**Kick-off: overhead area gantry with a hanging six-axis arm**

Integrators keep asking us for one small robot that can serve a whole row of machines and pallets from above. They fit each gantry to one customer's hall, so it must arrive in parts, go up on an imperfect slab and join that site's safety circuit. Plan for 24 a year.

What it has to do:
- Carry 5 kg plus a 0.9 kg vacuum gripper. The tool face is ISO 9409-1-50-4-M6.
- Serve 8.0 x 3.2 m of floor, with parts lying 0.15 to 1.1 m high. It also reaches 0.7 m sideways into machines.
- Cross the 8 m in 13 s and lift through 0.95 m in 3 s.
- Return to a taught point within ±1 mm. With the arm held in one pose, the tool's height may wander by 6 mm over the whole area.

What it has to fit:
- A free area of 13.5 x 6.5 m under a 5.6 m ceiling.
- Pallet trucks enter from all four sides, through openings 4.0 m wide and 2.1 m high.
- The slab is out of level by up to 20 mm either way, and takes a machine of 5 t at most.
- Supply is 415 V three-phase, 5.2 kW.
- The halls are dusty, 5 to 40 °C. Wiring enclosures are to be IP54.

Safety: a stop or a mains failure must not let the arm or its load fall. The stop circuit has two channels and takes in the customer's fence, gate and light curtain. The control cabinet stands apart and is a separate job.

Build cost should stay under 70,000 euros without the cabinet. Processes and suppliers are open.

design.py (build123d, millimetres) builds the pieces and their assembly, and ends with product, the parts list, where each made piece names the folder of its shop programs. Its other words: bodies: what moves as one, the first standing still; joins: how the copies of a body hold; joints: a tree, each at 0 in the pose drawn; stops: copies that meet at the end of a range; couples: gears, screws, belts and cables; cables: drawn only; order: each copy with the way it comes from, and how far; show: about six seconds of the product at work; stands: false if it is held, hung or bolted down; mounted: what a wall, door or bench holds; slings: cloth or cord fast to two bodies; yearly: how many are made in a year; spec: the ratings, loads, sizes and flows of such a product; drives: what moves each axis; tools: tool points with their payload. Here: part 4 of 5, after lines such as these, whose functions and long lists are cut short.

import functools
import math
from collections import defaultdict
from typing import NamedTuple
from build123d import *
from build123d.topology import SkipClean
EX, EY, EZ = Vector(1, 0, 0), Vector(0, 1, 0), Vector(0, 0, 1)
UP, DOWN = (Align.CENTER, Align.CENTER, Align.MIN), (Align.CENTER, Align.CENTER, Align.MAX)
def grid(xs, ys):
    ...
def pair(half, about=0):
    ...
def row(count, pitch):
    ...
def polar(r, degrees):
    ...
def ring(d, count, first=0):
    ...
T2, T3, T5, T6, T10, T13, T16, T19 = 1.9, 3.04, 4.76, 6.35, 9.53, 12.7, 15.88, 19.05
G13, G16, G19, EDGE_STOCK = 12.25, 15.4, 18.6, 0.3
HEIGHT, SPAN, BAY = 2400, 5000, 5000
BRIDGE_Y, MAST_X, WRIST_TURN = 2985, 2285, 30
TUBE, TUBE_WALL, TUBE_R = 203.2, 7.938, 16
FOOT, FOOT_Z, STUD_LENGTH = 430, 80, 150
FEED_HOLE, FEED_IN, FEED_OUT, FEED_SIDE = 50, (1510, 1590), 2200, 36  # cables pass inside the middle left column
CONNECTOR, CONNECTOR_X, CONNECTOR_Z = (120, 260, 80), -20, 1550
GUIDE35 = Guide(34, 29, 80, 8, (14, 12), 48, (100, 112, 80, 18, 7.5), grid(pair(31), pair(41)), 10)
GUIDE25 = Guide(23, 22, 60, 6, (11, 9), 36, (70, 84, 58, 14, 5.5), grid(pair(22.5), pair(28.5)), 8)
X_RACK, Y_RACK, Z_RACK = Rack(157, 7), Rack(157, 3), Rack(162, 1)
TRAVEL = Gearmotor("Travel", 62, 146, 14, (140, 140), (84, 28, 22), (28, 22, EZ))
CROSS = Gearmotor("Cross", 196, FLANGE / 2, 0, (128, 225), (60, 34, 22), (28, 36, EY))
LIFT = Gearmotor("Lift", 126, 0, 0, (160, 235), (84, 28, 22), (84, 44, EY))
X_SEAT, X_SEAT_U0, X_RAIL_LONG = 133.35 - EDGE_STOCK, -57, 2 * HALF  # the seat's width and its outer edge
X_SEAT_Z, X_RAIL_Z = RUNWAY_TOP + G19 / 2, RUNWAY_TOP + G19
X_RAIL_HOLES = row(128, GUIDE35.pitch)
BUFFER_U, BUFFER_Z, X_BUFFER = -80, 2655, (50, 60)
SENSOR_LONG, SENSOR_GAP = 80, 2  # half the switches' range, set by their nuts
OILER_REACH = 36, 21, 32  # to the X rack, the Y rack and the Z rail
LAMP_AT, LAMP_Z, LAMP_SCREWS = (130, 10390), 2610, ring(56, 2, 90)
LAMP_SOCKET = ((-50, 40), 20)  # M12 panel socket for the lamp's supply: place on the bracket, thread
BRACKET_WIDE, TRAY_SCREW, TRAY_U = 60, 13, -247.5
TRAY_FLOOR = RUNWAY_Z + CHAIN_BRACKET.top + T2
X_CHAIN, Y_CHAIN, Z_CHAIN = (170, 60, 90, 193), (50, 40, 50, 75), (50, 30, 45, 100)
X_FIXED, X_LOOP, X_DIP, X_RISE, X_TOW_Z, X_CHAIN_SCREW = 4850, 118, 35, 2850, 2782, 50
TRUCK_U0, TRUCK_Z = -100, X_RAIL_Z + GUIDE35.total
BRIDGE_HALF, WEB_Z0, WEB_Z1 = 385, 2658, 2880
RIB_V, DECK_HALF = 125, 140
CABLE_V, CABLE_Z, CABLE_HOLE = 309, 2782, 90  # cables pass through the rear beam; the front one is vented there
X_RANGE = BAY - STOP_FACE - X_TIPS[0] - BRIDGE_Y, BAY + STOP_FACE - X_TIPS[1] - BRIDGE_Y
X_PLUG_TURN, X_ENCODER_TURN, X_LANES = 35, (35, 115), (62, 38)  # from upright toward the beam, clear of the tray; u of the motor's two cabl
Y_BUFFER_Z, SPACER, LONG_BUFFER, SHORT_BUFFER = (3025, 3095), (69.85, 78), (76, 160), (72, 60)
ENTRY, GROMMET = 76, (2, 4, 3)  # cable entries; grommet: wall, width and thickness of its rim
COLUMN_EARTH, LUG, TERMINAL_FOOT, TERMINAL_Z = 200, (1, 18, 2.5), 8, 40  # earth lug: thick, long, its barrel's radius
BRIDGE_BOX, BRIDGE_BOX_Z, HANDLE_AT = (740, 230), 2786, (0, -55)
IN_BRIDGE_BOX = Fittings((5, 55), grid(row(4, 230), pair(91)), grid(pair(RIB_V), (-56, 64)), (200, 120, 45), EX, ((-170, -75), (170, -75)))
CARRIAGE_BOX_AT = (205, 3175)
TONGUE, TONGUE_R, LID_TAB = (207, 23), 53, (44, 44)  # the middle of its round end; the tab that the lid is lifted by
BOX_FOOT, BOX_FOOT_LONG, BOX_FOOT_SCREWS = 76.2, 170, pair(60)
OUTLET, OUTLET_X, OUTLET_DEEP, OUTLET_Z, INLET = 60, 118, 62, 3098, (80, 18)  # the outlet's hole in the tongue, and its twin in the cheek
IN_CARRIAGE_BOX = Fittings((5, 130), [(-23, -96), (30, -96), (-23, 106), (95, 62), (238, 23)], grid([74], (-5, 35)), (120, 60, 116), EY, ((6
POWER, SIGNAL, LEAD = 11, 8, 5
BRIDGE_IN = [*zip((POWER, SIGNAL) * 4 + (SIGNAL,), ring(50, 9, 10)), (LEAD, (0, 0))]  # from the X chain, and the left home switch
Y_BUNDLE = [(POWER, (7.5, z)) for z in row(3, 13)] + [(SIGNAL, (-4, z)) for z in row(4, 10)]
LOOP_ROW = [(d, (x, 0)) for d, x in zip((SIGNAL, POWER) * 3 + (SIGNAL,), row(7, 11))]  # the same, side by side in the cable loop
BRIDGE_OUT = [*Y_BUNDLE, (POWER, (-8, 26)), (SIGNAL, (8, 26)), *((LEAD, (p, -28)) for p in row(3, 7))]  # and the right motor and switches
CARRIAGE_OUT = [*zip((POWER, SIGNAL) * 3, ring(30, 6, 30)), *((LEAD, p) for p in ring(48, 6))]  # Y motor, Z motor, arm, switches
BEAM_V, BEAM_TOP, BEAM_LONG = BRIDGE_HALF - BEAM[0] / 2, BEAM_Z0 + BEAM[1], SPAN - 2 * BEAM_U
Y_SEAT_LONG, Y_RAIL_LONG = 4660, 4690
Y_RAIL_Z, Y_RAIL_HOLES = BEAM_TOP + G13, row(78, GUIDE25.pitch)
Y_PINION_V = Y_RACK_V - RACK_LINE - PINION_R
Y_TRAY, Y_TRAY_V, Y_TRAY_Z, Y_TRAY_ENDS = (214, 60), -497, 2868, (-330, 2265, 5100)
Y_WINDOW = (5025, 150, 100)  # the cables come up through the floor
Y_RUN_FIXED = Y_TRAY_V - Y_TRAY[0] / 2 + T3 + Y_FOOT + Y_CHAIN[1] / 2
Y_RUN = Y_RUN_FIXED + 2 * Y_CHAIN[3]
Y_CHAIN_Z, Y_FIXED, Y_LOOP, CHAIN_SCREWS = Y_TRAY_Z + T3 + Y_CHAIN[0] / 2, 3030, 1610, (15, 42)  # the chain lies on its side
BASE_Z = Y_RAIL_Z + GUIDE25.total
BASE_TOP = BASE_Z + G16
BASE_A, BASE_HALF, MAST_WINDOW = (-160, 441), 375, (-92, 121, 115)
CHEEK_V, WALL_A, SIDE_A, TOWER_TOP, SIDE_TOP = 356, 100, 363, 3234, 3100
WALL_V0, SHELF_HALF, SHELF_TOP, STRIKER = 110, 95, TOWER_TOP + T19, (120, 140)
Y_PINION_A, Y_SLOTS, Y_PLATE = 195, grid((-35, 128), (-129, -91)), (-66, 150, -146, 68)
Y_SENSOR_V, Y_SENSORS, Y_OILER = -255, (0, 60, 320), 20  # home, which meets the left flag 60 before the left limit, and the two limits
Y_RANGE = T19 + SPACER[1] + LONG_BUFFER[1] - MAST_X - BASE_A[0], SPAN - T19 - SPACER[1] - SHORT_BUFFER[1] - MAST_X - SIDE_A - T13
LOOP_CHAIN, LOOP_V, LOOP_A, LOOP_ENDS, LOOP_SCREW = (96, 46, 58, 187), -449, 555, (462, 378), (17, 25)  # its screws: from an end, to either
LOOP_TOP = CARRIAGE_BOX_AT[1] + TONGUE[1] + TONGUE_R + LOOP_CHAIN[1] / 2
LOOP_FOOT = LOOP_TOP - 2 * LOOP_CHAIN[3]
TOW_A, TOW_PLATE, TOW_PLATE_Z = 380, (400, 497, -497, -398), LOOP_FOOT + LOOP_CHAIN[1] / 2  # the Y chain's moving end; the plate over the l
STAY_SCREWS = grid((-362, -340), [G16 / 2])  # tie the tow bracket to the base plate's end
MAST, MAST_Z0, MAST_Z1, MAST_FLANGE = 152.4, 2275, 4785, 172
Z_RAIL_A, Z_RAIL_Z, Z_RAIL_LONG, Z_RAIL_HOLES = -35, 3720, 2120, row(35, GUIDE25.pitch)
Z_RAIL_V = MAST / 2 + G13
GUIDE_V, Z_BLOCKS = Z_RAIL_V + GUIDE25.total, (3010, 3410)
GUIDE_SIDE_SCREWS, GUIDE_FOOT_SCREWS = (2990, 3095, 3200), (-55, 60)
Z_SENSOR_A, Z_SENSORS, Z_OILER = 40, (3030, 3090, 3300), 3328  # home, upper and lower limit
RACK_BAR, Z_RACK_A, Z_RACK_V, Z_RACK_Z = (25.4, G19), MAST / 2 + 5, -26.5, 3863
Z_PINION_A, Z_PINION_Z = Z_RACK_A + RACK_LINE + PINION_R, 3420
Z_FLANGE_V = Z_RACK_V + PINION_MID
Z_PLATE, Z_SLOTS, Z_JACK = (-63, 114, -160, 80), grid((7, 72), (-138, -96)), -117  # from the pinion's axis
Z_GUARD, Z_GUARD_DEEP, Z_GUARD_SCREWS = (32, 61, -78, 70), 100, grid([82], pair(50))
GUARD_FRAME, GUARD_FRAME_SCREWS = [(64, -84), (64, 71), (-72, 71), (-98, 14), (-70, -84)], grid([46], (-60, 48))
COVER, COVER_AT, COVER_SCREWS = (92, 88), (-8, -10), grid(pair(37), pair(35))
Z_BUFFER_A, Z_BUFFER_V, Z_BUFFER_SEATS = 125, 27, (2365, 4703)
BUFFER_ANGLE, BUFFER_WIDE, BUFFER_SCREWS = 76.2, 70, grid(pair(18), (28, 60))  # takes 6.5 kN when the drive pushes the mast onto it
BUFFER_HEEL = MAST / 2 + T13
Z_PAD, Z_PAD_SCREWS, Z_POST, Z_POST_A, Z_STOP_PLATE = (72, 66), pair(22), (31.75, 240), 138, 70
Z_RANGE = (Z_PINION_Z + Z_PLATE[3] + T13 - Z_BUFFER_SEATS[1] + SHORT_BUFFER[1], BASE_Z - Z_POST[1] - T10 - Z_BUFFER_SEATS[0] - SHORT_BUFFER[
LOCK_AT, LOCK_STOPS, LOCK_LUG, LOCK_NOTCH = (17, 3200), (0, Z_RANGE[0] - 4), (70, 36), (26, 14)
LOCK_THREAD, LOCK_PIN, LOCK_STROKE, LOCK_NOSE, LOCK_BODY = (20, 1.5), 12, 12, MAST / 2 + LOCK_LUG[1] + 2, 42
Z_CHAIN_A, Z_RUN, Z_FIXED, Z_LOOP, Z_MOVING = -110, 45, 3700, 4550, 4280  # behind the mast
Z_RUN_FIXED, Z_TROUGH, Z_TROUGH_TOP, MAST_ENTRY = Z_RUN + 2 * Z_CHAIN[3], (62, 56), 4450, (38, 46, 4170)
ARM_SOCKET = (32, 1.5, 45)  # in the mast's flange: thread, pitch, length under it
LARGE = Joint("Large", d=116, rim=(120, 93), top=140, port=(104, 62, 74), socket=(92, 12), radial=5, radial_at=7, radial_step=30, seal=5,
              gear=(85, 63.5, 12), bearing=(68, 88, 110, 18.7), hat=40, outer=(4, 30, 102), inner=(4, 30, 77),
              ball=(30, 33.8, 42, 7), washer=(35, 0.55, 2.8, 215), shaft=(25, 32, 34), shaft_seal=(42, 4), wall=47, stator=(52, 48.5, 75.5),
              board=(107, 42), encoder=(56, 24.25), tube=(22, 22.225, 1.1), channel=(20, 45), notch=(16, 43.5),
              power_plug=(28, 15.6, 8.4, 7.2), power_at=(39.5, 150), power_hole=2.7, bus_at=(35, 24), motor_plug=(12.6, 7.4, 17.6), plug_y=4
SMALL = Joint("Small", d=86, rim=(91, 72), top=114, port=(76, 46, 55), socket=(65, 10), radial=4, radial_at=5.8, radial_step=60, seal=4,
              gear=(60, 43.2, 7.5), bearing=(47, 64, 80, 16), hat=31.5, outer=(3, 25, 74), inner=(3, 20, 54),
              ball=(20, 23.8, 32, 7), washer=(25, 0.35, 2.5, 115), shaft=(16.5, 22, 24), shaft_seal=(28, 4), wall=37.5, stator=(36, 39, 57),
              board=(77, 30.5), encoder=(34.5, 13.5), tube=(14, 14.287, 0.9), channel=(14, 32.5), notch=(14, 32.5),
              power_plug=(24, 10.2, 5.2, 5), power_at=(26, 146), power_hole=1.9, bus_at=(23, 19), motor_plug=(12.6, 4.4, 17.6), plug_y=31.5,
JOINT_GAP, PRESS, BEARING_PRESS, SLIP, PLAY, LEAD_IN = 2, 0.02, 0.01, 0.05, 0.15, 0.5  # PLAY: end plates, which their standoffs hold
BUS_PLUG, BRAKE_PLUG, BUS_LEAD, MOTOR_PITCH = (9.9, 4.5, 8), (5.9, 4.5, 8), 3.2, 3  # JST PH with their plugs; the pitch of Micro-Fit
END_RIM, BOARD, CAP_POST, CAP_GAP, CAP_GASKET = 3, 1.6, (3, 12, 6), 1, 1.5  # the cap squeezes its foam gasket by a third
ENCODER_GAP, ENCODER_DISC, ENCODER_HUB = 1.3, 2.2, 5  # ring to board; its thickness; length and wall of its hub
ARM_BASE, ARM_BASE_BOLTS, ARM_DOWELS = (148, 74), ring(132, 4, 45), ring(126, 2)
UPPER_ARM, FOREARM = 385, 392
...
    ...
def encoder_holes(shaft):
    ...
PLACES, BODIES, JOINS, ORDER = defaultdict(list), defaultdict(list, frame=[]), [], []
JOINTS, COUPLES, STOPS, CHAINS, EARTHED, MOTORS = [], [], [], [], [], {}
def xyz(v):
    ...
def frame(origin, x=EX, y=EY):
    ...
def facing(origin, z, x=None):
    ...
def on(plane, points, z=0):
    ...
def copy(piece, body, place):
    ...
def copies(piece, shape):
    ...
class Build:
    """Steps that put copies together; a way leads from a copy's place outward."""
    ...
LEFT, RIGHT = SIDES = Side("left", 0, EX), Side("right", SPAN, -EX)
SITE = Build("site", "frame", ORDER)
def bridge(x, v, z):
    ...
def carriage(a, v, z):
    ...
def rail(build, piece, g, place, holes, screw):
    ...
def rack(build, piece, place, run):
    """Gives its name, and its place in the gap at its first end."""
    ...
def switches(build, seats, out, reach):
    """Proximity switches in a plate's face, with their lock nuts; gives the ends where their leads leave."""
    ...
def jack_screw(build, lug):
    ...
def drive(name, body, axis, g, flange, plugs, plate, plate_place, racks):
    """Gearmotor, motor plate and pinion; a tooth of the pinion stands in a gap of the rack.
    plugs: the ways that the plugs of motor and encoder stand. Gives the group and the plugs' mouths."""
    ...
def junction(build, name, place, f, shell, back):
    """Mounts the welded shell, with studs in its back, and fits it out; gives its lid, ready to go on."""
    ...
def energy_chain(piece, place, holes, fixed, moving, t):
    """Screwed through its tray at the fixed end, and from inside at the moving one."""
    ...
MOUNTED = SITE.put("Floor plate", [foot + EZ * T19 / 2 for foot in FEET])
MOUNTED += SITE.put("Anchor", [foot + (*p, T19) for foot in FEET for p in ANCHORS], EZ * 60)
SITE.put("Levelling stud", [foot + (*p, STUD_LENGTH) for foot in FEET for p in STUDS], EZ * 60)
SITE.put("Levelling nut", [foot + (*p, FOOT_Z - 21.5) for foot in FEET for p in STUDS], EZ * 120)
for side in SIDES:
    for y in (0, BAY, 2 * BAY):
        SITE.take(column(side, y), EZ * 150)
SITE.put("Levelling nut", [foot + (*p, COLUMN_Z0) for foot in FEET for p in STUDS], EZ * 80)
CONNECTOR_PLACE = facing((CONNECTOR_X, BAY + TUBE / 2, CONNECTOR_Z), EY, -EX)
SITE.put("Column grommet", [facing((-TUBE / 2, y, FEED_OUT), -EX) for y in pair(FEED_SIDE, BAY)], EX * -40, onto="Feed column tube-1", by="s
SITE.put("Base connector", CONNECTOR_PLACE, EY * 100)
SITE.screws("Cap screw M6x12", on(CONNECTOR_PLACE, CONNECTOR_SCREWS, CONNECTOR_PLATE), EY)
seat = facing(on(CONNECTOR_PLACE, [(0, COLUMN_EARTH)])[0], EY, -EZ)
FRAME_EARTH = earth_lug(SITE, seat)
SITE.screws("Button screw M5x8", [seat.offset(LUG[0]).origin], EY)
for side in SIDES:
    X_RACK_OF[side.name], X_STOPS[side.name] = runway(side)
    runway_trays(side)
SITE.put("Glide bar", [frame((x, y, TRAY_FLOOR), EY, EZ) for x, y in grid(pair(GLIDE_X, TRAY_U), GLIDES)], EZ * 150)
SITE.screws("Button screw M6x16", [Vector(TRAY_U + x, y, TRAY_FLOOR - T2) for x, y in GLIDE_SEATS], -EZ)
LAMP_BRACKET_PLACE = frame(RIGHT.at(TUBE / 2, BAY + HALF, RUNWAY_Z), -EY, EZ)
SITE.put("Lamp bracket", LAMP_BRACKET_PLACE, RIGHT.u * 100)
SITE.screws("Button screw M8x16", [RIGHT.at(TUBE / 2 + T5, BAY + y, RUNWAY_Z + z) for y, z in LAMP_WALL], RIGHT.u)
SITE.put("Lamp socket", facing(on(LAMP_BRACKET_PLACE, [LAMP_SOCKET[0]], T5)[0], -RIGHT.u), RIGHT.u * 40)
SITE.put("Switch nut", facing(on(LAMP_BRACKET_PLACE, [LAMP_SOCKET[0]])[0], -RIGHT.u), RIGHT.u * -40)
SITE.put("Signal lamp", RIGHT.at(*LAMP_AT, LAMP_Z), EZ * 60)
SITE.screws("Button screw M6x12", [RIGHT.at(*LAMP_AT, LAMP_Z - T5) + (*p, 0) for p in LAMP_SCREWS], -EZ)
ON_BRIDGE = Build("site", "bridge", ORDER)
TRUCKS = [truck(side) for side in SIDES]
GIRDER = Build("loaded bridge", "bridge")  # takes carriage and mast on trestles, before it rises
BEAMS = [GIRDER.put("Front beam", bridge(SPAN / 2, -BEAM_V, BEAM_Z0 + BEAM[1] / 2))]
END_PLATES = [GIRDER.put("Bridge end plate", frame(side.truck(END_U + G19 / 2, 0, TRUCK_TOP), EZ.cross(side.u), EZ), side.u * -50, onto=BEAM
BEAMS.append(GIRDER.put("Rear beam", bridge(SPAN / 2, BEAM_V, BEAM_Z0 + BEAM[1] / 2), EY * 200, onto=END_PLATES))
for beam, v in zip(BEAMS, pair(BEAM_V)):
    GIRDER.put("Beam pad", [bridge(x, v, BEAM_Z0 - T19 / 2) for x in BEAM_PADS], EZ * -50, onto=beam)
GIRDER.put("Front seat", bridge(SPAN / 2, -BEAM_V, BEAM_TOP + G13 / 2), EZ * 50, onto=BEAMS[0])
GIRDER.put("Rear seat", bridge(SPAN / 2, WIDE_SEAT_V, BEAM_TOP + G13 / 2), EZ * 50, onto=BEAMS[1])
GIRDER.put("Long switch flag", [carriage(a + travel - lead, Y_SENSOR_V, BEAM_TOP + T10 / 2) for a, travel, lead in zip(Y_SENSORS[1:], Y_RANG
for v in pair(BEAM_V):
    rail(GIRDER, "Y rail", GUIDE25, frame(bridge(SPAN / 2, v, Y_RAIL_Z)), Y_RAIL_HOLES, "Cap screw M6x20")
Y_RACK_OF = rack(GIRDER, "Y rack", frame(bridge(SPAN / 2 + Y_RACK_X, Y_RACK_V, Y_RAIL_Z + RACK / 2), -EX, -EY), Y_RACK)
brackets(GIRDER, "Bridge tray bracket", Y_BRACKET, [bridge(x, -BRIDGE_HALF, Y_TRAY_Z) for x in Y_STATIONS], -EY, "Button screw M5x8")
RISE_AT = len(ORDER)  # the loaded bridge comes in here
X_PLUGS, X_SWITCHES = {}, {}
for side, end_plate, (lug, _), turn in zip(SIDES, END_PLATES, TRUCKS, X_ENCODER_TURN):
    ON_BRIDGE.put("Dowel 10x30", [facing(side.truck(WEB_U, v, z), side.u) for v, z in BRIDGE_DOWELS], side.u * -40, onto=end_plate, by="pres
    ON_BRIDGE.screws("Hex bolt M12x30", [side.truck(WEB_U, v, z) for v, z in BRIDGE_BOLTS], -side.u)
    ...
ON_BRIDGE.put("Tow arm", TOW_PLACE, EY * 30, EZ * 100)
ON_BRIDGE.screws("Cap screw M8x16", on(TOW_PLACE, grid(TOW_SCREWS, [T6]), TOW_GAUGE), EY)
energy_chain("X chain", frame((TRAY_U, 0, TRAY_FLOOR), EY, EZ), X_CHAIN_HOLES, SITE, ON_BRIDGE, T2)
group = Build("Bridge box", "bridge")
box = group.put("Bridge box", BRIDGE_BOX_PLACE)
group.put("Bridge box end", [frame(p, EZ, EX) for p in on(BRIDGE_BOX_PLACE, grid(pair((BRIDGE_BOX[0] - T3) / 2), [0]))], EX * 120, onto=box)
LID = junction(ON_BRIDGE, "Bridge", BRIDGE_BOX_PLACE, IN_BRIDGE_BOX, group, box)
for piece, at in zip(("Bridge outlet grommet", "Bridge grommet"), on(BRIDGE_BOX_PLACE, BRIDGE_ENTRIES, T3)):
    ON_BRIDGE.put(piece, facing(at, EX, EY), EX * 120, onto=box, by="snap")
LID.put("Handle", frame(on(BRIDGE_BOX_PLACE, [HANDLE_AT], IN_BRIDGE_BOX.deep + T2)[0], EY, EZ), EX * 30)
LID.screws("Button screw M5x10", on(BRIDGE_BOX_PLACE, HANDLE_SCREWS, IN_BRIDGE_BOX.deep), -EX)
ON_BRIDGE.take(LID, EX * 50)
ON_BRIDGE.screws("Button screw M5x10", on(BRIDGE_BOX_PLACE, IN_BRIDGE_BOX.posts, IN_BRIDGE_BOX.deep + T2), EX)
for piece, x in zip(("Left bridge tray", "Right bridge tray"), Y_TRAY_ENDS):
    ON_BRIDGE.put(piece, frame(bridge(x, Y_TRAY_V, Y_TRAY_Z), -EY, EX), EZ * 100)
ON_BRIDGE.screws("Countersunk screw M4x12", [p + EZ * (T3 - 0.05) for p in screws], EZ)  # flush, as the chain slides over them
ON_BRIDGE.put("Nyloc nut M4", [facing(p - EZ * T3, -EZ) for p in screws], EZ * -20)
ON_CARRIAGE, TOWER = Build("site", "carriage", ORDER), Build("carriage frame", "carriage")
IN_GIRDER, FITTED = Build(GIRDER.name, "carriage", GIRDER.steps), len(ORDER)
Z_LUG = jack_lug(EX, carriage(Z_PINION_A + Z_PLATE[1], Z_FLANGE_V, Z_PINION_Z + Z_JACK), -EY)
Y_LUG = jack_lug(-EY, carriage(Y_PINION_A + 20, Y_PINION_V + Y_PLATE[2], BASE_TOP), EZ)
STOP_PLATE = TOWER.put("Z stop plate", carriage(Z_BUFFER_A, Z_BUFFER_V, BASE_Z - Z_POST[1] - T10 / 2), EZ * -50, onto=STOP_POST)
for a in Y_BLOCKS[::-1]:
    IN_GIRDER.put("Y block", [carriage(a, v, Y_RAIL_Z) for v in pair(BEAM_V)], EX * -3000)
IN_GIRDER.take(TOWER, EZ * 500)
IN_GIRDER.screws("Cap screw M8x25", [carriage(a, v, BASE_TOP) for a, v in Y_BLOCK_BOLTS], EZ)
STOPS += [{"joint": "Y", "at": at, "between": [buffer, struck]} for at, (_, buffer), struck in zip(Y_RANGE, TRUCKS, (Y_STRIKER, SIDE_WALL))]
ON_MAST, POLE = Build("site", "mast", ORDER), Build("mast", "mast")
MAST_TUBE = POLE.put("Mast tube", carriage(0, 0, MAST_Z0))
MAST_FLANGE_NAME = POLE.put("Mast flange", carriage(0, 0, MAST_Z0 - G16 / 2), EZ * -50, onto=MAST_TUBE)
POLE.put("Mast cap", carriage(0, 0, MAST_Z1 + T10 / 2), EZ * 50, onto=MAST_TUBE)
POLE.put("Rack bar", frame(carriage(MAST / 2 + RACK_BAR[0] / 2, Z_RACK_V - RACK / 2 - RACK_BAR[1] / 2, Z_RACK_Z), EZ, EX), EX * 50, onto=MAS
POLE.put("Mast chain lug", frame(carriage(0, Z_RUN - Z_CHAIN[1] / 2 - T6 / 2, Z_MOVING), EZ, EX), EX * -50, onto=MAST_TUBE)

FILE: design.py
POLE.put("Switch flag", [frame(carriage(Z_SENSOR_A, MAST / 2 + T10 / 2, z - travel), EZ, EX) for z, travel in zip(Z_SENSORS[:0:-1], Z_RANGE)], EY * 50, onto=MAST_TUBE)
POLE.put("Mast pad", [frame(carriage(BUFFER_HEEL - T13 / 2, Z_BUFFER_V, z), way.cross(EX), way) for z, way in zip(Z_BUFFER_SEATS, (-EZ, EZ))], EX * 50, onto=MAST_TUBE)
POLE.put("Lock lug", [frame(carriage(LOCK_AT[0], MAST / 2, LOCK_AT[1] - travel), EZ, EY) for travel in LOCK_STOPS], EY * 50, onto=MAST_TUBE)
for way in (-EY, EY):
    POLE.put("Mast seat", facing(carriage(Z_RAIL_A, 0, Z_RAIL_Z) + way * (MAST + G13) / 2, way, EZ), way * 50, onto=MAST_TUBE)
Z_RACK_OF = rack(POLE, "Z rack", frame(carriage(Z_RACK_A, Z_RACK_V, Z_RACK_Z), EZ, EX), Z_RACK)
POLE.put("Mast grommet", facing(carriage(-MAST / 2, *MAST_ENTRY[1:]), -EX), EX * -40, onto=MAST_TUBE, by="snap")
for way in (-EY, EY):
    face = carriage(Z_RAIL_A, 0, Z_RAIL_Z) + way * MAST / 2
    rail(POLE, "Z rail", GUIDE25, facing(face + way * G13, way, EZ), Z_RAIL_HOLES, "Cap screw M6x20")
    for z in Z_BLOCKS:
        POLE.put("Z block", facing(carriage(Z_RAIL_A, 0, z) + way * Z_RAIL_V, way, EZ), EZ * 1900, body="carriage")
    POLE.put("Guide plate", frame(carriage(0, 0, BASE_TOP) + way * GUIDE_MID, EX, EZ), way * 50, body="carriage")
    POLE.screws("Cap screw M8x30", [carriage(a, 0, z) + way * (GUIDE_V + G19) for a, z in Z_BLOCK_BOLTS], way, body="carriage")
IN_GIRDER.take(POLE, EZ * 2300)
IN_GIRDER.screws("Cap screw M10x30", [carriage(a, v, BASE_Z) for a, v in grid(GUIDE_FOOT_SCREWS, pair(GUIDE_MID))], -EZ, washers=True)
IN_GIRDER.screws("Cap screw M10x30", [carriage(WALL_A + T13, v, z) for v, z in grid(pair(GUIDE_MID), GUIDE_SIDE_SCREWS)], EX, washers=True)
LOCK = facing(carriage(LOCK_AT[0], LOCK_NOSE, LOCK_AT[1]), EY)
PLUNGER = [copy("Mast lock body", "carriage", LOCK), copy("Mast lock pin", "lock pin", LOCK)]
IN_GIRDER.step(PLUNGER, EY * 60, EZ * 400)
JOINTS.append({"name": "mast lock", "type": "slide", "on": "carriage", "moves": "lock pin", "at": xyz(LOCK.offset(LOCK_BODY / 2).origin), "axis": [0, -1, 0], "range": [0, LOCK_STROKE], "holds_by": PLUNGER})
ON_BRIDGE.take(GIRDER, EZ * -2000)  # up from the trestles, between the runways
ORDER[RISE_AT:] = ORDER[FITTED:] + ORDER[RISE_AT:FITTED]  # bolts, X drives, box and trays follow once it is up
Z_BUFFERS = []
for z, way in zip(Z_BUFFER_SEATS, (-EZ, EZ)):
    seat = facing(carriage(BUFFER_HEEL, Z_BUFFER_V, z), way, EX)
    ON_MAST.put("Mast buffer bracket", seat, EX * 100)
    ON_MAST.screws("Cap screw M8x25", [seat.from_local_coords((T13, *p)) for p in BUFFER_SCREWS], EX)
    Z_BUFFERS.append(ON_MAST.put("Short buffer", facing(carriage(Z_BUFFER_A, Z_BUFFER_V, z), -way), EX * 100))
    ON_MAST.screws("Cap screw M12x25", [carriage(Z_BUFFER_A, Z_BUFFER_V, z) + way * T13], way)

# The carriage's drives, switches and cable ways
axis = carriage(Y_PINION_A, Y_PINION_V, BASE_TOP + T13)
group, Y_PLUGS = drive("Y", "carriage", "Y", CROSS, facing(axis, -EZ, EX), (EZ, EZ), "Y motor plate", frame(axis - EZ * T13 / 2), Y_RACK_OF)
ON_CARRIAGE.take(group, EZ * 85, EX * 15 + EY * 72, EZ * 310, EY * 300)
ON_CARRIAGE.screws("Cap screw M10x25", [carriage(a, v, BASE_TOP + T13) for a, v in Y_PLATE_SCREWS], EZ, washers=True, room=420)
jack_screw(ON_CARRIAGE, Y_LUG)

axis = carriage(Z_PINION_A, Z_FLANGE_V, Z_PINION_Z)
group, Z_PLUGS = drive("Z", "carriage", "Z", LIFT, facing(axis, -EY, EZ), (EZ, EZ), "Z motor plate", frame(axis - EY * T13 / 2, EX, EZ), Z_RACK_OF)
pad = frame(carriage(Z_BUFFER_A, Z_BUFFER_V, Z_PINION_Z + Z_PLATE[3] + T13 / 2))
Z_STRIKER = group.put("Z striker", pad, EZ * 30)
group.screws("Countersunk screw M6x20", on(pad, grid(Z_PAD_SCREWS, [Z_PAD_OFFSET]), T13 / 2), EZ)
ON_CARRIAGE.take(group, EX * 9, EZ * 200, EX * 400)
ON_CARRIAGE.screws("Cap screw M10x25", [axis + (a, -T13, z) for a, z in Z_SLOTS], -EY, washers=True)
jack_screw(ON_CARRIAGE, Z_LUG)
guard = frame(axis - EY * (T13 + Z_GUARD_DEEP), EX, EZ)
ON_CARRIAGE.put("Z pinion guard", guard, EX * 250)
ON_CARRIAGE.screws("Button screw M6x12", on(guard, Z_GUARD_SCREWS, T3 - Z_GUARD_DEEP), -EY)
ON_CARRIAGE.put("Z guard frame", guard.offset(T3 + T5 / 2), EX * 250)
ON_CARRIAGE.screws("Button screw M5x10", on(guard, GUARD_FRAME_SCREWS, T3 + T5), -EY)
cover = frame(on(guard, [COVER_AT], T3 + T5 + T2 / 2)[0], EX, EZ)
ON_CARRIAGE.put("Inspection cover", cover, EY * -50)
ON_CARRIAGE.screws("Button screw M3x5", on(cover, COVER_SCREWS, T2 / 2), -EY)
STOPS += [{"joint": "Z", "at": at, "between": [buffer, struck]} for at, buffer, struck in zip(Z_RANGE, Z_BUFFERS[::-1], (Z_STRIKER, STOP_PLATE))]

ON_CARRIAGE.put("Y rack oiler", carriage(*Y_OILER_AT, BASE_TOP), EZ * 400)
ON_CARRIAGE.put("Rail oiler", facing(carriage(Z_RAIL_A, -GUIDE_V - G19, Z_OILER), -EY), EY * -100)
Y_SWITCHES = switches(ON_CARRIAGE, [carriage(a, Y_SENSOR_V, BASE_TOP) for a in Y_SENSORS], EZ, BASE_TOP - BEAM_TOP - T10 - SENSOR_GAP)
Z_SWITCHES = switches(ON_CARRIAGE, [carriage(Z_SENSOR_A, GUIDE_V + G19, z) for z in Z_SENSORS], EY, GUIDE_V + G19 - MAST / 2 - T10 - SENSOR_GAP)

CARRIAGE_BOX_PLACE = frame(carriage(CARRIAGE_BOX_AT[0], -CHEEK_V - T13, CARRIAGE_BOX_AT[1]), EX, EZ)
OUTLET_PLACE, INLET_PLACE = (Plane(CARRIAGE_BOX_PLACE.location * mouth.location) for mouth in (OUTLET_MOUTH, INLET_MOUTH))
ON_CARRIAGE.put("Cheek grommet", facing(carriage(CARRIAGE_BOX_AT[0] + OUTLET_X, -CHEEK_V - T13, OUTLET_Z), -EY), EY * -60, onto="Cheek-1", by="snap")
group = Build("Carriage box", "carriage")
box = group.put("Carriage box", CARRIAGE_BOX_PLACE)
back = group.put("Carriage box back", CARRIAGE_BOX_PLACE, EY * 30, onto=box)
group.put("Carriage box foot", carriage(BOX_FOOT_AT[0], -CHEEK_V - T13 - BOX_FOOT / 2, BOX_FOOT_AT[1]), EZ * -50, onto=box)
LID = junction(ON_CARRIAGE, "Carriage", CARRIAGE_BOX_PLACE, IN_CARRIAGE_BOX, group, back)
ON_CARRIAGE.screws("Cap screw M8x25", [carriage(a, -CHEEK_V, z) for a, z in BOX_FOOT_BOLTS], EY)
ON_CARRIAGE.put("Carriage grommet", OUTLET_PLACE, EZ * -20, EY * -140, onto=box, by="snap")
ON_CARRIAGE.put("Loop grommet", INLET_PLACE, EX * 200, onto=box, by="snap")
ON_CARRIAGE.take(LID, EY * -50)
ON_CARRIAGE.screws("Button screw M5x10", on(CARRIAGE_BOX_PLACE, IN_CARRIAGE_BOX.posts, IN_CARRIAGE_BOX.deep + T2), -EY)
group, stay = Build("tow bracket", "carriage"), frame(carriage(BASE_A[1] + T10 / 2, 0, BASE_Z), EY, EZ)
plate = group.put("Tow plate", carriage(0, 0, TOW_PLATE_Z + T6 / 2))
group.put("Tow lug", frame(bridge(Y_MOVING, Y_RUN + Y_CHAIN[1] / 2 + T6 / 2, Y_CHAIN_Z), -EX, EZ), EZ * -60, onto=plate)
group.put("Tow stay", stay, EZ * 60, onto=plate)
ON_CARRIAGE.take(group, EX * 200, EZ * 100)
ON_CARRIAGE.screws("Cap screw M6x20", on(stay, STAY_SCREWS, T10 / 2), EX)
energy_chain("Cable loop", frame(carriage(0, LOOP_V, 0), EX, EZ), LOOP_HOLES, ON_CARRIAGE, ON_CARRIAGE, T6)
energy_chain("Y chain", frame(bridge(0, 0, Y_CHAIN_Z)), Y_CHAIN_HOLES, ON_BRIDGE, ON_CARRIAGE, T3)
energy_chain("Z chain", frame(carriage(Z_CHAIN_A, 0, 0), EY, EZ), Z_CHAIN_HOLES, ON_CARRIAGE, ON_MAST, T3)


# Arm
def port(j, place):
    """The mouth of a housing's side port, looking out."""
    return facing(on(place, [(j.port[2], 0)], j.port[1])[0], place.x_dir, place.z_dir)


def by_port(j, mouth, z):
    """The place of a housing whose port meets that mouth."""
    return facing(mouth.origin + mouth.z_dir * j.port[2] - z * j.port[1], z, -mouth.z_dir)


def dowels(build, size, place, holes, onto):
    """Pressed in just under the surface."""
    for h in holes:
        mouth, way = place.from_local_coords(h.at[0]), place.from_local_coords(h.along) - place.origin
        build.put("Dowel {}x{}".format(*size), facing(mouth + way * 0.1, way), way * -20, onto=onto, by="press")


def socket_screws(build, j, mouth, socket):
    *screws, dowel = socket_holes(j, (0, 0, -j.radial_at), EZ, EX)
    dowels(build, j.pin, mouth, [dowel], socket)
    for h in screws:
        out = mouth.origin - mouth.from_local_coords(h.along)
        build.screws("Countersunk screw M{}x{}".format(*j.pin), [mouth.from_local_coords(h.at[0]) - out * 0.05], out)


def encoder(build, piece, face, shaft, body, way):
    build.put(piece, face, way, body=body)
    build.screws("Set screw M3x5", [face.from_local_coords(encoder_holes(shaft)[0].at[0])], face.x_dir, body=body, room=5)


def arm_joint(name, j, place, clock, held, output, housing_moves=False, span=360):
    """One joint, built up on the bench but for its cap. held carries the housing; clock is where the flange's dowel hole points.

    The bench turns that hole to the port, and the board stores this as the joint's zero."""
    z, size, rotor = place.z_dir, j.size, f"{name} rotor"
    turned, back, front = facing(place.origin, z, clock), z * (j.top + 20), z * -(j.top + 20)
    group, spindle, flange, drive_board = Build(f"{name} joint", held), Build(f"{name} spindle", rotor), Build(f"{name} output", output), Build(f"{name} board", held)
    housing_name = HOUSING[name] = group.put(f"{size} housing", place)

    def ball_bearing(build, at, body, way):
        rings = [copy(f"{size} ball bearing outer ring", body, place.offset(at)), copy(f"{size} ball bearing inner ring", rotor, place.offset(at))]
        build.step(rings, way)
        return rings

    group.put(f"{size} shaft seal", facing(place.offset(j.hat + j.shaft_seal[1]).origin, -z), front, onto=housing_name, by="press")
    stator = group.put(f"{size} stator", place, back, onto=housing_name, by="glue")
    shaft = spindle.put(f"{size} rotor shaft", place)
    magnets = spindle.put(f"{size} rotor", place, back, onto=shaft, by="press")
    rear_rings = ball_bearing(spindle, j.room[1], held, back)
    end_plate = spindle.put(f"{size} end plate", place, back, body=held)
    group.take(spindle, back)
    group.put(f"{size} board post", [facing(p, z) for p in on(place, post_points(j), j.room[1] + END_RIM)], back)
    brake = [copy(f"{size} brake coil", held, place), copy(f"{size} brake disc", rotor, place)]
    group.step(brake, back)
    group.screws(f"Cap screw M3x{16 if j is LARGE else 12}", on(place, ring(j.brake[2], 3), j.brake_z + j.brake[1] - 3), z)
    encoder(group, f"{size} motor encoder", facing(place.offset(j.board_z - ENCODER_GAP).origin, -z, place.y_dir - place.x_dir), j.ball[0], rotor, back)
    gear = [copy(f"{size} {piece}", *where) for pieces, *where in ((("circular spline", "output bearing inner ring"), output, turned), (("flexspline", "output bearing outer ring"), held, place),
                                                                  (("wave generator",), rotor, place)) for piece in pieces]
    group.step(gear, front)
    group.screws("Cap screw M{}x{}".format(*j.outer), on(place, gear_screws(j.outer), j.bearing_z), -z)
    group.put(f"{size} lip seal", place, front, onto=housing_name, by="press")
    front_rings = ball_bearing(group, j.shaft_z, output, front)
    flange_name = flange.put(f"{size} output flange", turned)
    flange.put(f"{size} cable tube", turned, back, onto=flange_name, by="press")
    flange.put(f"{size} wave washer", turned.offset(j.washer_z), back)
    group.take(flange, front)
    group.screws("Cap screw M{}x{}".format(*j.inner), on(turned, gear_screws(j.inner), j.inner_head_z), -z, body=output)
    board = drive_board.put(f"{size} driver board", place.offset(j.board_z))
    power, bus, under = plug_places(j)
    for piece, seats in ((f"{size} power plug", power), ("Bus plug", bus), (f"{size} motor plug", under[:1]), ("Brake plug", under[1:])):
        seats = [Plane(place.location * seat.location) for seat in seats]
        drive_board.put(piece, seats, seats[0].z_dir * 20, onto=board, by="solder")
    drive_board.put(f"{size} tube bush", place.offset(j.board_z), z * 20, onto=board, by="press")
    group.take(drive_board, back)  # motor and brake are plugged in as it comes down
    group.put("Cap post", [facing(p, z) for p in on(place, post_points(j), j.board_z + BOARD)], back)
    encoder(group, f"{size} output encoder", facing(place.offset(j.board_z + BOARD + ENCODER_GAP).origin, z, place.y_dir), j.tube[0], output, back)
    group.put(f"{size} cap gasket", Plane(place.location * j.slant.offset(CAP_GASKET / 2).location), back, onto=housing_name, by="glue")
    JOINS.extend([[rear_rings[0], end_plate, "press"], *([n, shaft, "press"] for n in (front_rings[1], rear_rings[1], brake[1], gear[-1]))])
    base, link = (output, held) if housing_moves else (held, output)
    JOINTS.append({"name": name, "type": "hinge", "on": base, "moves": link, "at": xyz(place.offset(j.bearing_z + j.bearing[3] / 2).origin), "axis": xyz(z), "range": [-span, span]})
    JOINTS.append({"name": rotor, "type": "hinge", "on": held, "moves": rotor, "at": xyz(place.offset(j.wall).origin), "axis": xyz(-z if housing_moves else z)})
    COUPLES.append({"follows": rotor, "drive": name, "ratio": 101, "between": [gear[-1], gear[0]], "unit": True})  # the circular spline is the output
    MOTORS[name] = [stator, magnets]
    ARM[name] = j, place, held, output
    return group


ARM, HOUSING, TOOL_WAY = {}, {}, Vector(polar(1, 90 - WRIST_TURN))
ARM_FOOT = facing(carriage(0, 0, MAST_Z0 - G16), -EZ, EX)
ON_MAST.put("Arm socket", ARM_FOOT.origin, EZ * -30)
ON_MAST.put("Dowel 8x16", [facing(p, -EZ) for p in on(ARM_FOOT, ARM_DOWELS, -8)], EZ * -30, onto=MAST_FLANGE_NAME, by="press")
foot = ON_MAST.put("Arm base", ARM_FOOT, EZ * -60)
ON_MAST.screws("Cap screw M8x25", on(ARM_FOOT, ARM_BASE_BOLTS, BASE_FOOT), -EZ)

A1 = facing(ARM_FOOT.offset(ARM_BASE[1] + JOINT_GAP).origin, -EZ, EY)
SITE.take(arm_joint("A1", LARGE, A1, EX, "shoulder", "mast", True), EZ * -40)
socket_screws(ON_MAST, LARGE, ARM_FOOT.offset(ARM_BASE[1]), foot)
A2 = facing(port(LARGE, A1).offset(JOINT_GAP).origin, EY, -EZ)
SITE.take(arm_joint("A2", LARGE, A2, A1.z_dir, "upper arm", "shoulder", True), EY * 40)
socket_screws(Build("site", "shoulder", ORDER), LARGE, port(LARGE, A1), HOUSING["A1"])

A3 = facing(A2.origin - EZ * UPPER_ARM, EY, EZ)
group, on_link = Build("upper arm link", "upper arm"), Build("site", "upper arm", ORDER)
tube = group.put("Upper arm tube", port(LARGE, A2).offset(COLLAR - TUBE_SEAT))
for mouth in (port(LARGE, A2), port(LARGE, A3)):
    dowels(group, CROSS_PIN, mouth, UPPER_COLLAR_HOLES[-1:], group.put("Upper arm collar", mouth, mouth.z_dir * -40, onto=tube, by="glue"))
SITE.take(group, EZ * -40)
socket_screws(on_link, LARGE, port(LARGE, A2), HOUSING["A2"])
SITE.take(arm_joint("A3", LARGE, A3, EZ, "upper arm", "forearm", span=160), EZ * -40)
socket_screws(on_link, LARGE, port(LARGE, A3), HOUSING["A3"])

ELBOW_PLACE = frame(A3.offset(-JOINT_GAP).origin, -EY, EZ)
A4 = by_port(SMALL, facing(on(ELBOW_PLACE, [(ELBOW[0], SMALL.port[2] - FOREARM)])[0], -EZ), -EY)
group, on_link, seat = Build("forearm link", "forearm"), Build("site", "forearm", ORDER), port(SMALL, A4).offset(WRIST_COLLAR)
tube = group.put("Forearm tube", seat)
elbow_name = group.put("Elbow", ELBOW_PLACE, EZ * 40, onto=tube, by="glue")
dowels(group, CROSS_PIN, ELBOW_PLACE, ELBOW_HOLES[-1:], elbow_name)
dowels(group, CROSS_PIN, seat, FORE_TUBE_HOLES[:1], group.put("Wrist collar", port(SMALL, A4), EZ * -40, onto=tube, by="glue"))
SITE.take(group, EY * -40)
socket_screws(on_link, LARGE, facing(ELBOW_PLACE.origin, EY, EZ), elbow_name)
SITE.take(arm_joint("A4", SMALL, A4, EZ, "forearm", "wrist"), EZ * -40)
socket_screws(on_link, SMALL, port(SMALL, A4), HOUSING["A4"])

A5 = by_port(SMALL, facing(A4.offset(-JOINT_GAP).origin, -A4.z_dir), EZ)
SITE.take(arm_joint("A5", SMALL, A5, -TOOL_WAY, "wrist", "hand"), EY * 40)
socket_screws(Build("site", "wrist", ORDER), SMALL, port(SMALL, A5), HOUSING["A5"])
A6 = by_port(SMALL, facing(A5.offset(-JOINT_GAP).origin, -A5.z_dir), -TOOL_WAY)
SITE.take(arm_joint("A6", SMALL, A6, -EZ, "hand", "tool"), EZ * -40)
socket_screws(Build("site", "hand", ORDER), SMALL, port(SMALL, A6), HOUSING["A6"])

ON_TOOL, TOOL = Build("site", "tool", ORDER), facing(A6.offset(-JOINT_GAP).origin, TOOL_WAY, -EZ)
flange = ON_TOOL.put("Tool flange", TOOL, TOOL_WAY * 30)
socket_screws(ON_TOOL, SMALL, facing(TOOL.origin, -TOOL_WAY, -EZ), flange)
ON_TOOL.put("Tool plug", facing(on(TOOL, [(SMALL.port[0] / 2, 0)], TOOL_SOCKET_Z)[0], -EZ, -TOOL.y_dir), EZ * -30)
ON_TOOL.put("Dowel 6x10", facing(on(TOOL, [TOOL_DOWEL], TOOL_FLANGE[1] - 6)[0], TOOL_WAY), TOOL_WAY * 30, onto=flange, by="press")
for j, place, held, _ in ARM.values():  # the caps go on once the leads are threaded and plugged
    SITE.put(f"{j.size} cap", place, place.z_dir * 50, body=held)
    SITE.screws("Cap screw M3x8", on(place, post_points(j), j.cap_seat + 3), place.z_dir, body=held)
HOLDER = facing(TOOL.offset(TOOL_FLANGE[1]).origin, TOOL_WAY, EZ.cross(TOOL_WAY))
ON_TOOL.put("Tool bracket", HOLDER, TOOL_WAY * 30)
ON_TOOL.screws("Cap screw M6x12", on(HOLDER, TOOL_BOLTS, T5), TOOL_WAY)
GRIPPER_PLACE = facing(on(HOLDER, [(0, GRIPPER_TOP)], GRIPPER_OUT)[0], EZ, TOOL_WAY)
ON_TOOL.put("Gripper", GRIPPER_PLACE, TOOL_WAY * 120)
ON_TOOL.screws("Button screw M5x12", on(GRIPPER_PLACE, GRIPPER_SCREWS, T5), EZ)
PAD = ON_TOOL.put("Suction pad", GRIPPER_PLACE.offset(-GRIPPER[1]), EZ * -30)

JOINTS[:0] = [
    {"name": "X", "type": "slide", "on": "frame", "moves": "bridge", "at": xyz(LEFT.truck(0, 0, X_RAIL_Z + GUIDE35.high / 2)), "axis": [0, 1, 0], "range": list(X_RANGE)},
    {"name": "Y", "type": "slide", "on": "bridge", "moves": "carriage", "at": xyz(carriage(0, BEAM_V, Y_RAIL_Z + GUIDE25.high / 2)), "axis": [1, 0, 0], "range": list(Y_RANGE)},
    {"name": "Z", "type": "slide", "on": "carriage", "moves": "mast", "at": xyz(carriage(Z_RAIL_A, Z_RAIL_V + GUIDE25.high / 2, Z_BLOCKS[0])), "axis": [0, 0, 1], "range": list(Z_RANGE)}]


# ---------------------------------------------------------------- cables
CABLES, GREEN_YELLOW = [], "#9ac11c rubber"


def cable(d, *legs, finish="black rubber"):
    """Each leg is a body and the corners on it; a corner is bent to 3 d unless it comes as (point, radius)."""
    marks = [(body, *(c if isinstance(c, tuple) else (c, 3 * d))) for body, *more in legs for c in more]
    bodies, points, radii = zip(*marks)
    ways = [(b - a).normalized() for a, b in zip(points, points[1:])]
    through = [(bodies[0], points[0], ways[0])]
    for k, (begin, _, end) in enumerate(rounded(points, list(radii[1:-1]))):
        through += [(bodies[k + 1], begin, ways[k]), (bodies[k + 1], end, ways[k + 1])]
    through.append((bodies[-1], points[-1], ways[-1]))
    kept = [m for m, after in zip(through, through[1:]) if (after[1] - m[1]).length > 0.5] + through[-1:]
    CABLES.append({"d": d, "finish": finish, "through": [[body, xyz(p), xyz(way)] for body, p, way in kept]})


def in_box(place, x, y, z):
    return place.from_local_coords((x, y, z))

def at_bridge_box(side, holes, k):
    """Cable k of a gland, from its terminal to its corner before the gland; side is -1 at the front."""
    (p, q), u = holes[k][1], TRUCK_U0 - TERMINAL_Z
    rank = sorted(holes, key=lambda h: h[1][::-1]).index(holes[k])
    return [RIGHT.truck(u, side * IN_BRIDGE_BOX.terminals[0] / 2, BRIDGE_BOX_Z + row(len(holes), 9.8)[rank]), RIGHT.truck(u, side * CABLE_V + p, CABLE_Z + q)]


def at_x_motor(side, k):
    """The motor's (k = 0) or the encoder's cable, from its lane on the truck along the back of the drive to its plug."""
    mouth = X_PLUGS[side.name][k]
    corner = mouth.offset(3 * SIGNAL + 2).origin
    v, z = corner.Y - BRIDGE_Y, corner.Z
    return [side.truck(X_LANES[k], 30 - BRIDGE_HALF, z), side.truck(X_LANES[k], v, z), *[corner] * k, mouth.origin]


# From the base connector up the column and along the X chain: nine to the bridge box, two to the left motor
for k, (d, lane) in enumerate(zip([d for d, _ in BRIDGE_IN[:9]] + [POWER, SIGNAL], row(11, 13.5))):
    (p, q), z, y, x = ring(28, 6)[k % 6], FEED_IN[k // 6], pair(FEED_SIDE, BAY)[k // 6], TRAY_U + lane
    riser = [Vector(CONNECTOR_X + p, BAY + TUBE / 2, z + q), Vector(CONNECTOR_X + p, y + q, z + q), Vector(CONNECTOR_X + p, y + q, FEED_OUT + p),
             Vector(x, y + q, FEED_OUT + p), Vector(x, y + q, TRAY_FLOOR + X_CHAIN[1] / 2)]
    chain = [(Vector(x, along, TRAY_FLOOR + high), X_CHAIN[3]) for along, high in X_CHAIN_PATH[1:-1]]
    if k < 9:
        p, q = BRIDGE_IN[k][1]
        last = [LEFT.truck(x, 205, X_TOW_Z), LEFT.truck(x, CABLE_V + p, CABLE_Z + q), *at_bridge_box(1, BRIDGE_IN, k)[::-1]]
    else:
        u = X_LANES[k - 9]
        last = [LEFT.truck(x, 190 + u, X_TOW_Z), LEFT.truck(u, 190 + u, X_TOW_Z), LEFT.truck(u, -240, X_TOW_Z), *at_x_motor(LEFT, k - 9)]
    cable(d, ("frame", *riser, *chain[:4]), ("bridge", *chain[4:], *last))


plug, socket = RIGHT.at(*LAMP_AT, LAMP_Z - LAMP_PLUG), on(LAMP_BRACKET_PLACE, [LAMP_SOCKET[0]], T5 + 6)[0]
cable(LEAD, ("frame", plug, Vector(plug.X, plug.Y, socket.Z), Vector(plug.X, socket.Y, socket.Z), socket))


# Earth: from the base connector to the column, and from the terminals to each box and its lid
way = [CONNECTOR_PLACE.from_local_coords((0, y, z)) for y, z in ((CONNECTOR[1] / 2 - 22, 15), (140, 15), (160, LUG[2] + 0.3))]
cable(4, ("frame", *way, FRAME_EARTH), finish=GREEN_YELLOW)
for body, place, terminals, mouths in EARTHED:
    for mouth in mouths:
        x, y, z = place.to_local_coords(mouth)
        x, edge, low = math.copysign(terminals[0] / 2 - 10, x), math.copysign(terminals[1] / 2, y), min(z, terminals[2] - 10)
        cable(3, (body, *(in_box(place, *p) for p in [(x, edge, low), (x, y, low)] + [(x, y, z)] * (z > low)), mouth), finish=GREEN_YELLOW)


# From the bridge box to the right motor and the switches
for k, u in enumerate(X_LANES):
    d, (p, q) = BRIDGE_OUT[len(Y_BUNDLE) + k]
    cable(d, ("bridge", *at_bridge_box(-1, BRIDGE_OUT, len(Y_BUNDLE) + k), RIGHT.truck(u, p - CABLE_V, CABLE_Z + q), *at_x_motor(RIGHT, k)[1:]))
for k, end in enumerate(X_SWITCHES["right"]):
    (_, (p, q)), u = BRIDGE_OUT[k - 3], (BUFFER_U, BUFFER_U + 30, 46)[k]
    z = CABLE_Z + q
    way = [RIGHT.truck(u, p - CABLE_V, z)] + [[], [RIGHT.at(u, end.Y, z)], [RIGHT.at(u, end.Y, z + 10)]][k]
    cable(LEAD, ("bridge", *at_bridge_box(-1, BRIDGE_OUT, k - 3), *way, Vector(end.X, end.Y, way[-1].Z), end))
end, z = X_SWITCHES["left"][0], CABLE_Z - 20
cable(LEAD, ("bridge", *at_bridge_box(1, BRIDGE_IN, -1), LEFT.truck(46, CABLE_V, CABLE_Z), LEFT.truck(46, RIB_V, z), LEFT.at(46, end.Y, z), Vector(end.X, end.Y, z), end))

# From the bridge box through the Y chain and the cable loop to the carriage box
for k, ((d, (v, z)), (_, (abreast, _))) in enumerate(zip(Y_BUNDLE, LOOP_ROW[1::2] + LOOP_ROW[::2])):
    x, under, high, r = Y_WINDOW[0] + z, Y_TRAY_V - 40 - v, Y_CHAIN_Z + z, Y_CHAIN[3] + v
    low = CABLE_Z + z
    feed = [*at_bridge_box(-1, BRIDGE_OUT, k), bridge(x, v - CABLE_V, low), bridge(x, under, low), bridge(x, under, high), bridge(Y_WINDOW[0] - 400, Y_RUN_FIXED - v, high)]
    loop = [(bridge(Y_LOOP - r, run, high), r) for run in (Y_RUN_FIXED - v, Y_RUN + v)]
    fan = [carriage(TOW_A + 18, Y_RUN + v, high), carriage(LOOP_ENDS[0] - 4, LOOP_V - abreast, LOOP_FOOT)]
    bow = [(carriage(a, LOOP_V - abreast, level), LOOP_CHAIN[3] - 0.5) for a, level in LOOP_PATH[1:3]]
    last = [carriage(CARRIAGE_BOX_AT[0], LOOP_V - abreast, level) for level in (LOOP_TOP, CARRIAGE_BOX_AT[1] + IN_CARRIAGE_BOX.terminals[0] / 2)]
    cable(d, ("bridge", *feed, *loop), ("carriage", *fan, *bow, *last))


def from_carriage_box(k, v, a=None):
    """From the terminals' side along the tongue, down through the gland and back through the cheek; on to v, and then across to a."""
    p, q = CARRIAGE_OUT[k][1]
    x, gland, high = CARRIAGE_BOX_AT[0] + OUTLET_X + p, q - CHEEK_V - T13 - OUTLET_DEEP, CARRIAGE_BOX_AT[1] + TONGUE[1] + p
    way = [carriage(CARRIAGE_BOX_AT[0] + IN_CARRIAGE_BOX.terminals[1] / 2, gland, high), carriage(x, gland, high), carriage(x, gland, OUTLET_Z + q), carriage(x, v, OUTLET_Z + q)]
    return way + ([] if a is None else [carriage(a, v, WALL_CABLE[1] + q / 2)])


for k, (d, y_mouth, z_mouth) in enumerate(zip((POWER, SIGNAL), Y_PLUGS, Z_PLUGS)):
    a, v, low, high = 338 - 20 * k, 290 + 16 * k, SIDE_TOP - 60, SIDE_TOP + 22  # under the Y motor and along its back
    end = y_mouth.origin - carriage(0, 0, 0)
    way = [carriage(a, 0, low), carriage(a, v, low), carriage(a, v, high), carriage(end.X, v, high), carriage(end.X, v, end.Z)]
    cable(d, ("carriage", *from_carriage_box(k, -250), *way, y_mouth.origin))
    way, a, high = from_carriage_box(k + 2, -100), 240 + 18 * k, SHELF_TOP + 55 - 16 * k  # up behind the shelf, under the Z motor and up its far side
    end = z_mouth.origin - carriage(0, 0, 0)
    way += [carriage(a, 115, way[-1].Z), carriage(a, 115, high), carriage(Z_SENSOR_A, end.Y, high), carriage(Z_SENSOR_A, end.Y, end.Z)]
    cable(d, ("carriage", *way, z_mouth.origin))
for k, (y_end, z_end) in enumerate(zip(Y_SWITCHES, Z_SWITCHES)):
    way = from_carriage_box((8, 9, 6)[k], Y_SENSOR_V, 200) if k < 2 else from_carriage_box(6, Y_SENSOR_V - 50)
    cable(LEAD, ("carriage", *way, carriage(Y_SENSORS[k], Y_SENSOR_V, way[-1].Z), y_end))
    a, v = 160 + 7 * k, WALL_CABLE[0] + 7 * k - 14
    way = from_carriage_box((7, 10, 11)[k], -200, a)
    z = WALL_CABLE[1] + 7 * k - 7
    cable(LEAD, ("carriage", *way, carriage(a, 60, z), carriage(WALL_LANE, 135, z), carriage(WALL_LANE, v, z), carriage(Z_SENSOR_A + 30, v, z), carriage(Z_SENSOR_A, v - 15, z_end.Z + (0 if k < 2 else -60)),
                 *([carriage(Z_SENSOR_A, v - 15, z_end.Z)] if k == 2 else []), z_end))

# The arm's supply and bus: Z chain and mast, down to the socket in its flange
for k, (d, s) in enumerate(((POWER, -1), (SIGNAL, 1))):
    z, v, a, level = WALL_CABLE[1] + 18 * s, WALL_CABLE[0] + 6, Z_CHAIN_A + 9 * s, MAST_ENTRY[2] + 7 * s
    way = [*from_carriage_box(4 + k, -160 + 20 * k, 150), carriage(150, 60, z), carriage(WALL_LANE, 135, z), carriage(WALL_LANE, v, z), carriage(-20, v, z), carriage(-20, 162, z),
           carriage(a, 162, z), carriage(a, 162, z + 120), carriage(a, Z_RUN_FIXED, Z_FIXED - 200)]
    loop = [(carriage(a, *corner), Z_CHAIN[3]) for corner in Z_CHAIN_PATH[1:3]]
    entry = [carriage(a, Z_RUN, Z_MOVING - 30), carriage(a, MAST_ENTRY[1], level), carriage(7 * s, MAST_ENTRY[1], level), carriage(7 * s, 0, MAST_Z0 + 200), carriage(7 * s, 0, MAST_Z0)]
    cable(d, ("carriage", *way, *loop), ("mast", *entry))


def lane(j, k):
    """Two 48 V cores, k = 0 and 1, and the bus lead run side by side."""
    return row(3, j.channel[0] / 2 - j.core - 0.8)[k]


def joint_way(j, k, by_tube):
    """The corners inside a joint, from its tube or its port to the plug."""
    high, x, (power, bus, _) = j.tube_z[1] + 10, j.channel[1] + j.core / 2 + 2, plug_places(j)
    corners = [Vector(lane(j, k), 0, high)] if by_tube else [Vector(x, lane(j, k), z) for z in (j.port[1], high)]
    if k == 2:
        plug = bus[not by_tube]
        return corners + [plug.offset(high - plug.origin.Z).origin, plug.offset(BUS_PLUG[2]).origin]
    long, _, thick, pitch = j.power_plug
    side = (0.5 - k) * (pitch if by_tube else -pitch)
    return corners + on(power[not by_tube], grid((long / 2 + j.core * (9 if by_tube else 4.5), long / 2), [side]), thick / 2)


def to_plug(name, k, by_tube):
    j, place, held, _ = ARM[name]
    return held, *(place.from_local_coords(corner) for corner in joint_way(j, k, by_tube))


def from_plug(name, k, by_tube):
    held, *corners = to_plug(name, k, by_tube)
    return held, *corners[::-1]


# From board to board; the bus lead alone goes on to the tool
for k, finish in enumerate(("red rubber", "black rubber", "grey rubber")):
    large, small = (j.core if k < 2 else BUS_LEAD for j in (LARGE, SMALL))
    cable(large, ("mast", on(A1, [(lane(LARGE, k), 0)], ARM_SOCKET[2] - ARM_BASE[1] - JOINT_GAP)[0]), to_plug("A1", k, True), finish=finish)
    cable(large, from_plug("A1", k, False), to_plug("A2", k, True), finish=finish)
    cable(large, from_plug("A2", k, False), to_plug("A3", k, False), finish=finish)
    cable(small, from_plug("A3", k, True), ("forearm", (on(ELBOW_PLACE, [(ELBOW[0], 0)], lane(SMALL, k))[0], 40)), to_plug("A4", k, False), finish=finish)
    cable(small, from_plug("A4", k, True), to_plug("A5", k, False), finish=finish)
    cable(small, from_plug("A5", k, True), to_plug("A6", k, False), finish=finish)
cable(BUS_LEAD, from_plug("A6", 2, True), ("tool", *on(TOOL, [(0, 0), (SMALL.port[0] / 2 - 9, 0)], TOOL_SOCKET_Z)), finish="grey rubber")
end, z = SMALL.port[0] / 2 + TOOL_PLUG[0] - TOOL_PLUG[2], TOOL_FLANGE[1] + GRIPPER_OUT
cable(4.5, ("tool", *on(TOOL, [(end, -TOOL_PLUG[1]), (end, -58), (20, -58)], TOOL_SOCKET_Z), *on(TOOL, [(20, -58), (20, -GRIPPER[0] / 2)], z)), finish="grey rubber")  # four cores
for j, place, held, _ in ARM.values():
    inside, motor, brake = j.notch[1] - 5, j.board_z - j.motor_plug[2], j.board_z - BRAKE_PLUG[2]
    for x in row(3, MOTOR_PITCH):
        way = (inside, j.stator[2]), (inside, j.room[1] + 1), (j.plug_y, motor - 4), (j.plug_y, motor)
        cable(j.phase, (held, *(place.from_local_coords((x, *p)) for p in way)), finish="orange rubber")
    way = (-j.brake[0] / 2, brake - 7), (-j.plug_y, brake - 7), (-j.plug_y, brake)
    cable(2, (held, *(place.from_local_coords((0, *p)) for p in way)), finish="red rubber")


if __name__ == "__main__":
    assembly = Compound(children=[
        *copies("Floor plate", make_floor_plate()),  # Floor plate
        *copies("Anchor", make_anchor()),  # Anchor
        *copies("Levelling stud", make_pin(24, STUD_LENGTH, DOWN)),  # Levelling stud
        *copies("Levelling nut", make_nut(24, 21.5)),  # Levelling nut
        *copies("Column tube", make_column_tube()),  # Column tube
        *copies("Foot plate", make_foot_plate()),  # Foot plate
        *copies("End head plate", make_end_head_plate()),  # End head plate
        *copies("Column skirt", make_column_skirt()),  # Column skirt
        *copies("Column flare", make_column_flare()),  # Column flare
        *copies("End gusset", make_end_gusset()),  # End gusset
        *copies("Feed column tube", make_feed_column_tube()),  # Feed column tube
        *copies("Middle head plate", make_middle_head_plate()),  # Middle head plate
        *copies("Middle gusset", make_middle_gusset()),  # Middle gusset
        *copies("Column grommet", make_grommet(FEED_HOLE, TUBE_WALL)),  # Column grommet
        *copies("Base connector", make_base_connector()),  # Base connector
        *copies("Earth lug", make_earth_lug()),  # Earth lug
        *copies("Near runway tube", make_near_runway_tube()),  # Near runway tube
        *copies("Runway seat", make_runway_seat()),  # Runway seat
        *copies("End pad", make_end_pad()),  # End pad
        *copies("Middle pad", make_middle_pad()),  # Middle pad
        *copies("Splice lug", make_splice_lug()),  # Splice lug
        *copies("Long switch flag", make_long_switch_flag()),  # Long switch flag
        *copies("Far runway tube", make_far_runway_tube()),  # Far runway tube
        *copies("Splice nut", make_nut(12, 10.8)),  # Splice nut
        *copies("X rail", make_rail(GUIDE35, X_RAIL_LONG, X_RAIL_HOLES)),  # X rail
        *copies("X rack", make_rack(X_RACK)),  # X rack
        *copies("End stop", make_end_stop()),  # End stop
        *copies("Chain tray bracket", make_chain_tray_bracket()),  # Chain tray bracket
        *copies("Tray", make_tray()),  # Tray
        *copies("Feed tray", make_feed_tray()),  # Feed tray
        *copies("Chain trough", make_chain_trough()),  # Chain trough
        *copies("Chain end trough", make_chain_end_trough()),  # Chain end trough
        *copies("Trough nose", make_trough_nose()),  # Trough nose
        *copies("End tray", make_end_tray()),  # End tray
        *copies("Cable tray bracket", make_cable_tray_bracket()),  # Cable tray bracket
        *copies("Glide bar", make_glide_bar()),  # Glide bar
        *copies("Lamp bracket", make_lamp_bracket()),  # Lamp bracket
        *copies("Lamp socket", make_lamp_socket()),  # Lamp socket
        *copies("Switch nut", make_nut(12, 6)),  # Switch nut
        *copies("Signal lamp", make_signal_lamp()),  # Signal lamp
        *copies("Truck plate", make_truck_plate()),  # Truck plate
        *copies("Truck web", make_truck_web()),  # Truck web
        *copies("Truck rib", make_truck_rib()),  # Truck rib
        *copies("Truck deck", make_truck_deck()),  # Truck deck
        *copies("Buffer post", make_buffer_post()),  # Buffer post
        *copies("Post gusset", make_post_gusset()),  # Post gusset
        *copies("Buffer lug", make_buffer_lug()),  # Buffer lug
        *copies("Jack lug", make_jack_lug()),  # Jack lug
        *copies("X buffer", make_buffer(X_BUFFER, 12)),  # X buffer
        *copies("Buffer spacer", make_buffer_spacer()),  # Buffer spacer
        *copies("Long buffer", make_buffer(LONG_BUFFER)),  # Long buffer
        *copies("X block", make_block(GUIDE35)),  # X block
        *copies("Short buffer", make_buffer(SHORT_BUFFER)),  # Short buffer
        *copies("Front beam", make_front_beam()),  # Front beam
        *copies("Bridge end plate", make_bridge_end_plate()),  # Bridge end plate
        *copies("Rear beam", make_rear_beam()),  # Rear beam
        *copies("Beam pad", make_beam_pad()),  # Beam pad
        *copies("Front seat", make_front_seat()),  # Front seat
        *copies("Rear seat", make_rear_seat()),  # Rear seat
        *copies("Y rail", make_rail(GUIDE25, Y_RAIL_LONG, Y_RAIL_HOLES)),  # Y rail
        *copies("Y rack", make_rack(Y_RACK)),  # Y rack
        *copies("Bridge tray bracket", make_bridge_tray_bracket()),  # Bridge tray bracket
        *copies("Travel gear case", make_travel_gear_case()),  # Travel gear case
        *copies("Travel motor", make_brake_motor(TRAVEL)),  # Travel motor
        *copies("Travel encoder", make_motor_encoder(TRAVEL)),  # Travel encoder
        *copies("Travel output shaft", make_output_shaft()),  # Travel output shaft
        *copies("X motor plate", make_x_motor_plate()),  # X motor plate
        *copies("Key", make_key()),  # Key
        *copies("Pinion", make_pinion()),  # Pinion
        *copies("Pinion washer", make_pinion_washer()),  # Pinion washer
        *copies("X rack oiler", make_oiler(OILER_REACH[0])),  # X rack oiler
        *copies("Proximity switch", make_proximity_switch()),  # Proximity switch
        *copies("Tow arm", make_tow_arm()),  # Tow arm
        *copies("X chain", make_energy_chain(X_CHAIN, X_CHAIN_PATH, X_CHAIN_HOLES)),  # X chain
        *copies("Bridge box", make_bridge_box()),  # Bridge box
        *copies("Bridge box lid", make_bridge_box_lid()),  # Bridge box lid
        *copies("Bridge box end", make_bridge_box_end()),  # Bridge box end
        *copies("Bridge box gasket", make_bridge_box_gasket()),  # Bridge box gasket
        *copies("Bridge grommet", make_grommet(ENTRY, T3, BRIDGE_IN)),  # Bridge grommet
        *copies("Bridge outlet grommet", make_grommet(ENTRY, T3, BRIDGE_OUT)),  # Bridge outlet grommet
        *copies("Bridge terminals", make_terminals(IN_BRIDGE_BOX.terminals)),  # Bridge terminals
        *copies("Bridge lid post", make_standoff(*IN_BRIDGE_BOX.post)),  # Bridge lid post
        *copies("Handle", make_handle()),  # Handle
        *copies("Left bridge tray", make_left_bridge_tray()),  # Left bridge tray
        *copies("Right bridge tray", make_right_bridge_tray()),  # Right bridge tray
        *copies("Base plate", make_base_plate()),  # Base plate
        *copies("Side wall", make_side_wall()),  # Side wall
        *copies("Tower wall", make_tower_wall()),  # Tower wall
        *copies("Cheek", make_cheek()),  # Cheek
        *copies("Shelf", make_shelf()),  # Shelf
        *copies("Upstand", make_upstand()),  # Upstand
        *copies("Y striker", make_y_striker()),  # Y striker
        *copies("Z stop post", make_z_stop_post()),  # Z stop post
        *copies("Z stop plate", make_z_stop_plate()),  # Z stop plate
        *copies("Z chain trough", make_z_chain_trough()),  # Z chain trough
        *copies("Y block", make_block(GUIDE25)),  # Y block
        *copies("Mast tube", make_mast_tube()),  # Mast tube
        *copies("Mast flange", make_mast_flange()),  # Mast flange
        *copies("Mast cap", make_mast_cap()),  # Mast cap
        *copies("Rack bar", make_rack_bar()),  # Rack bar
        *copies("Mast chain lug", make_mast_chain_lug()),  # Mast chain lug
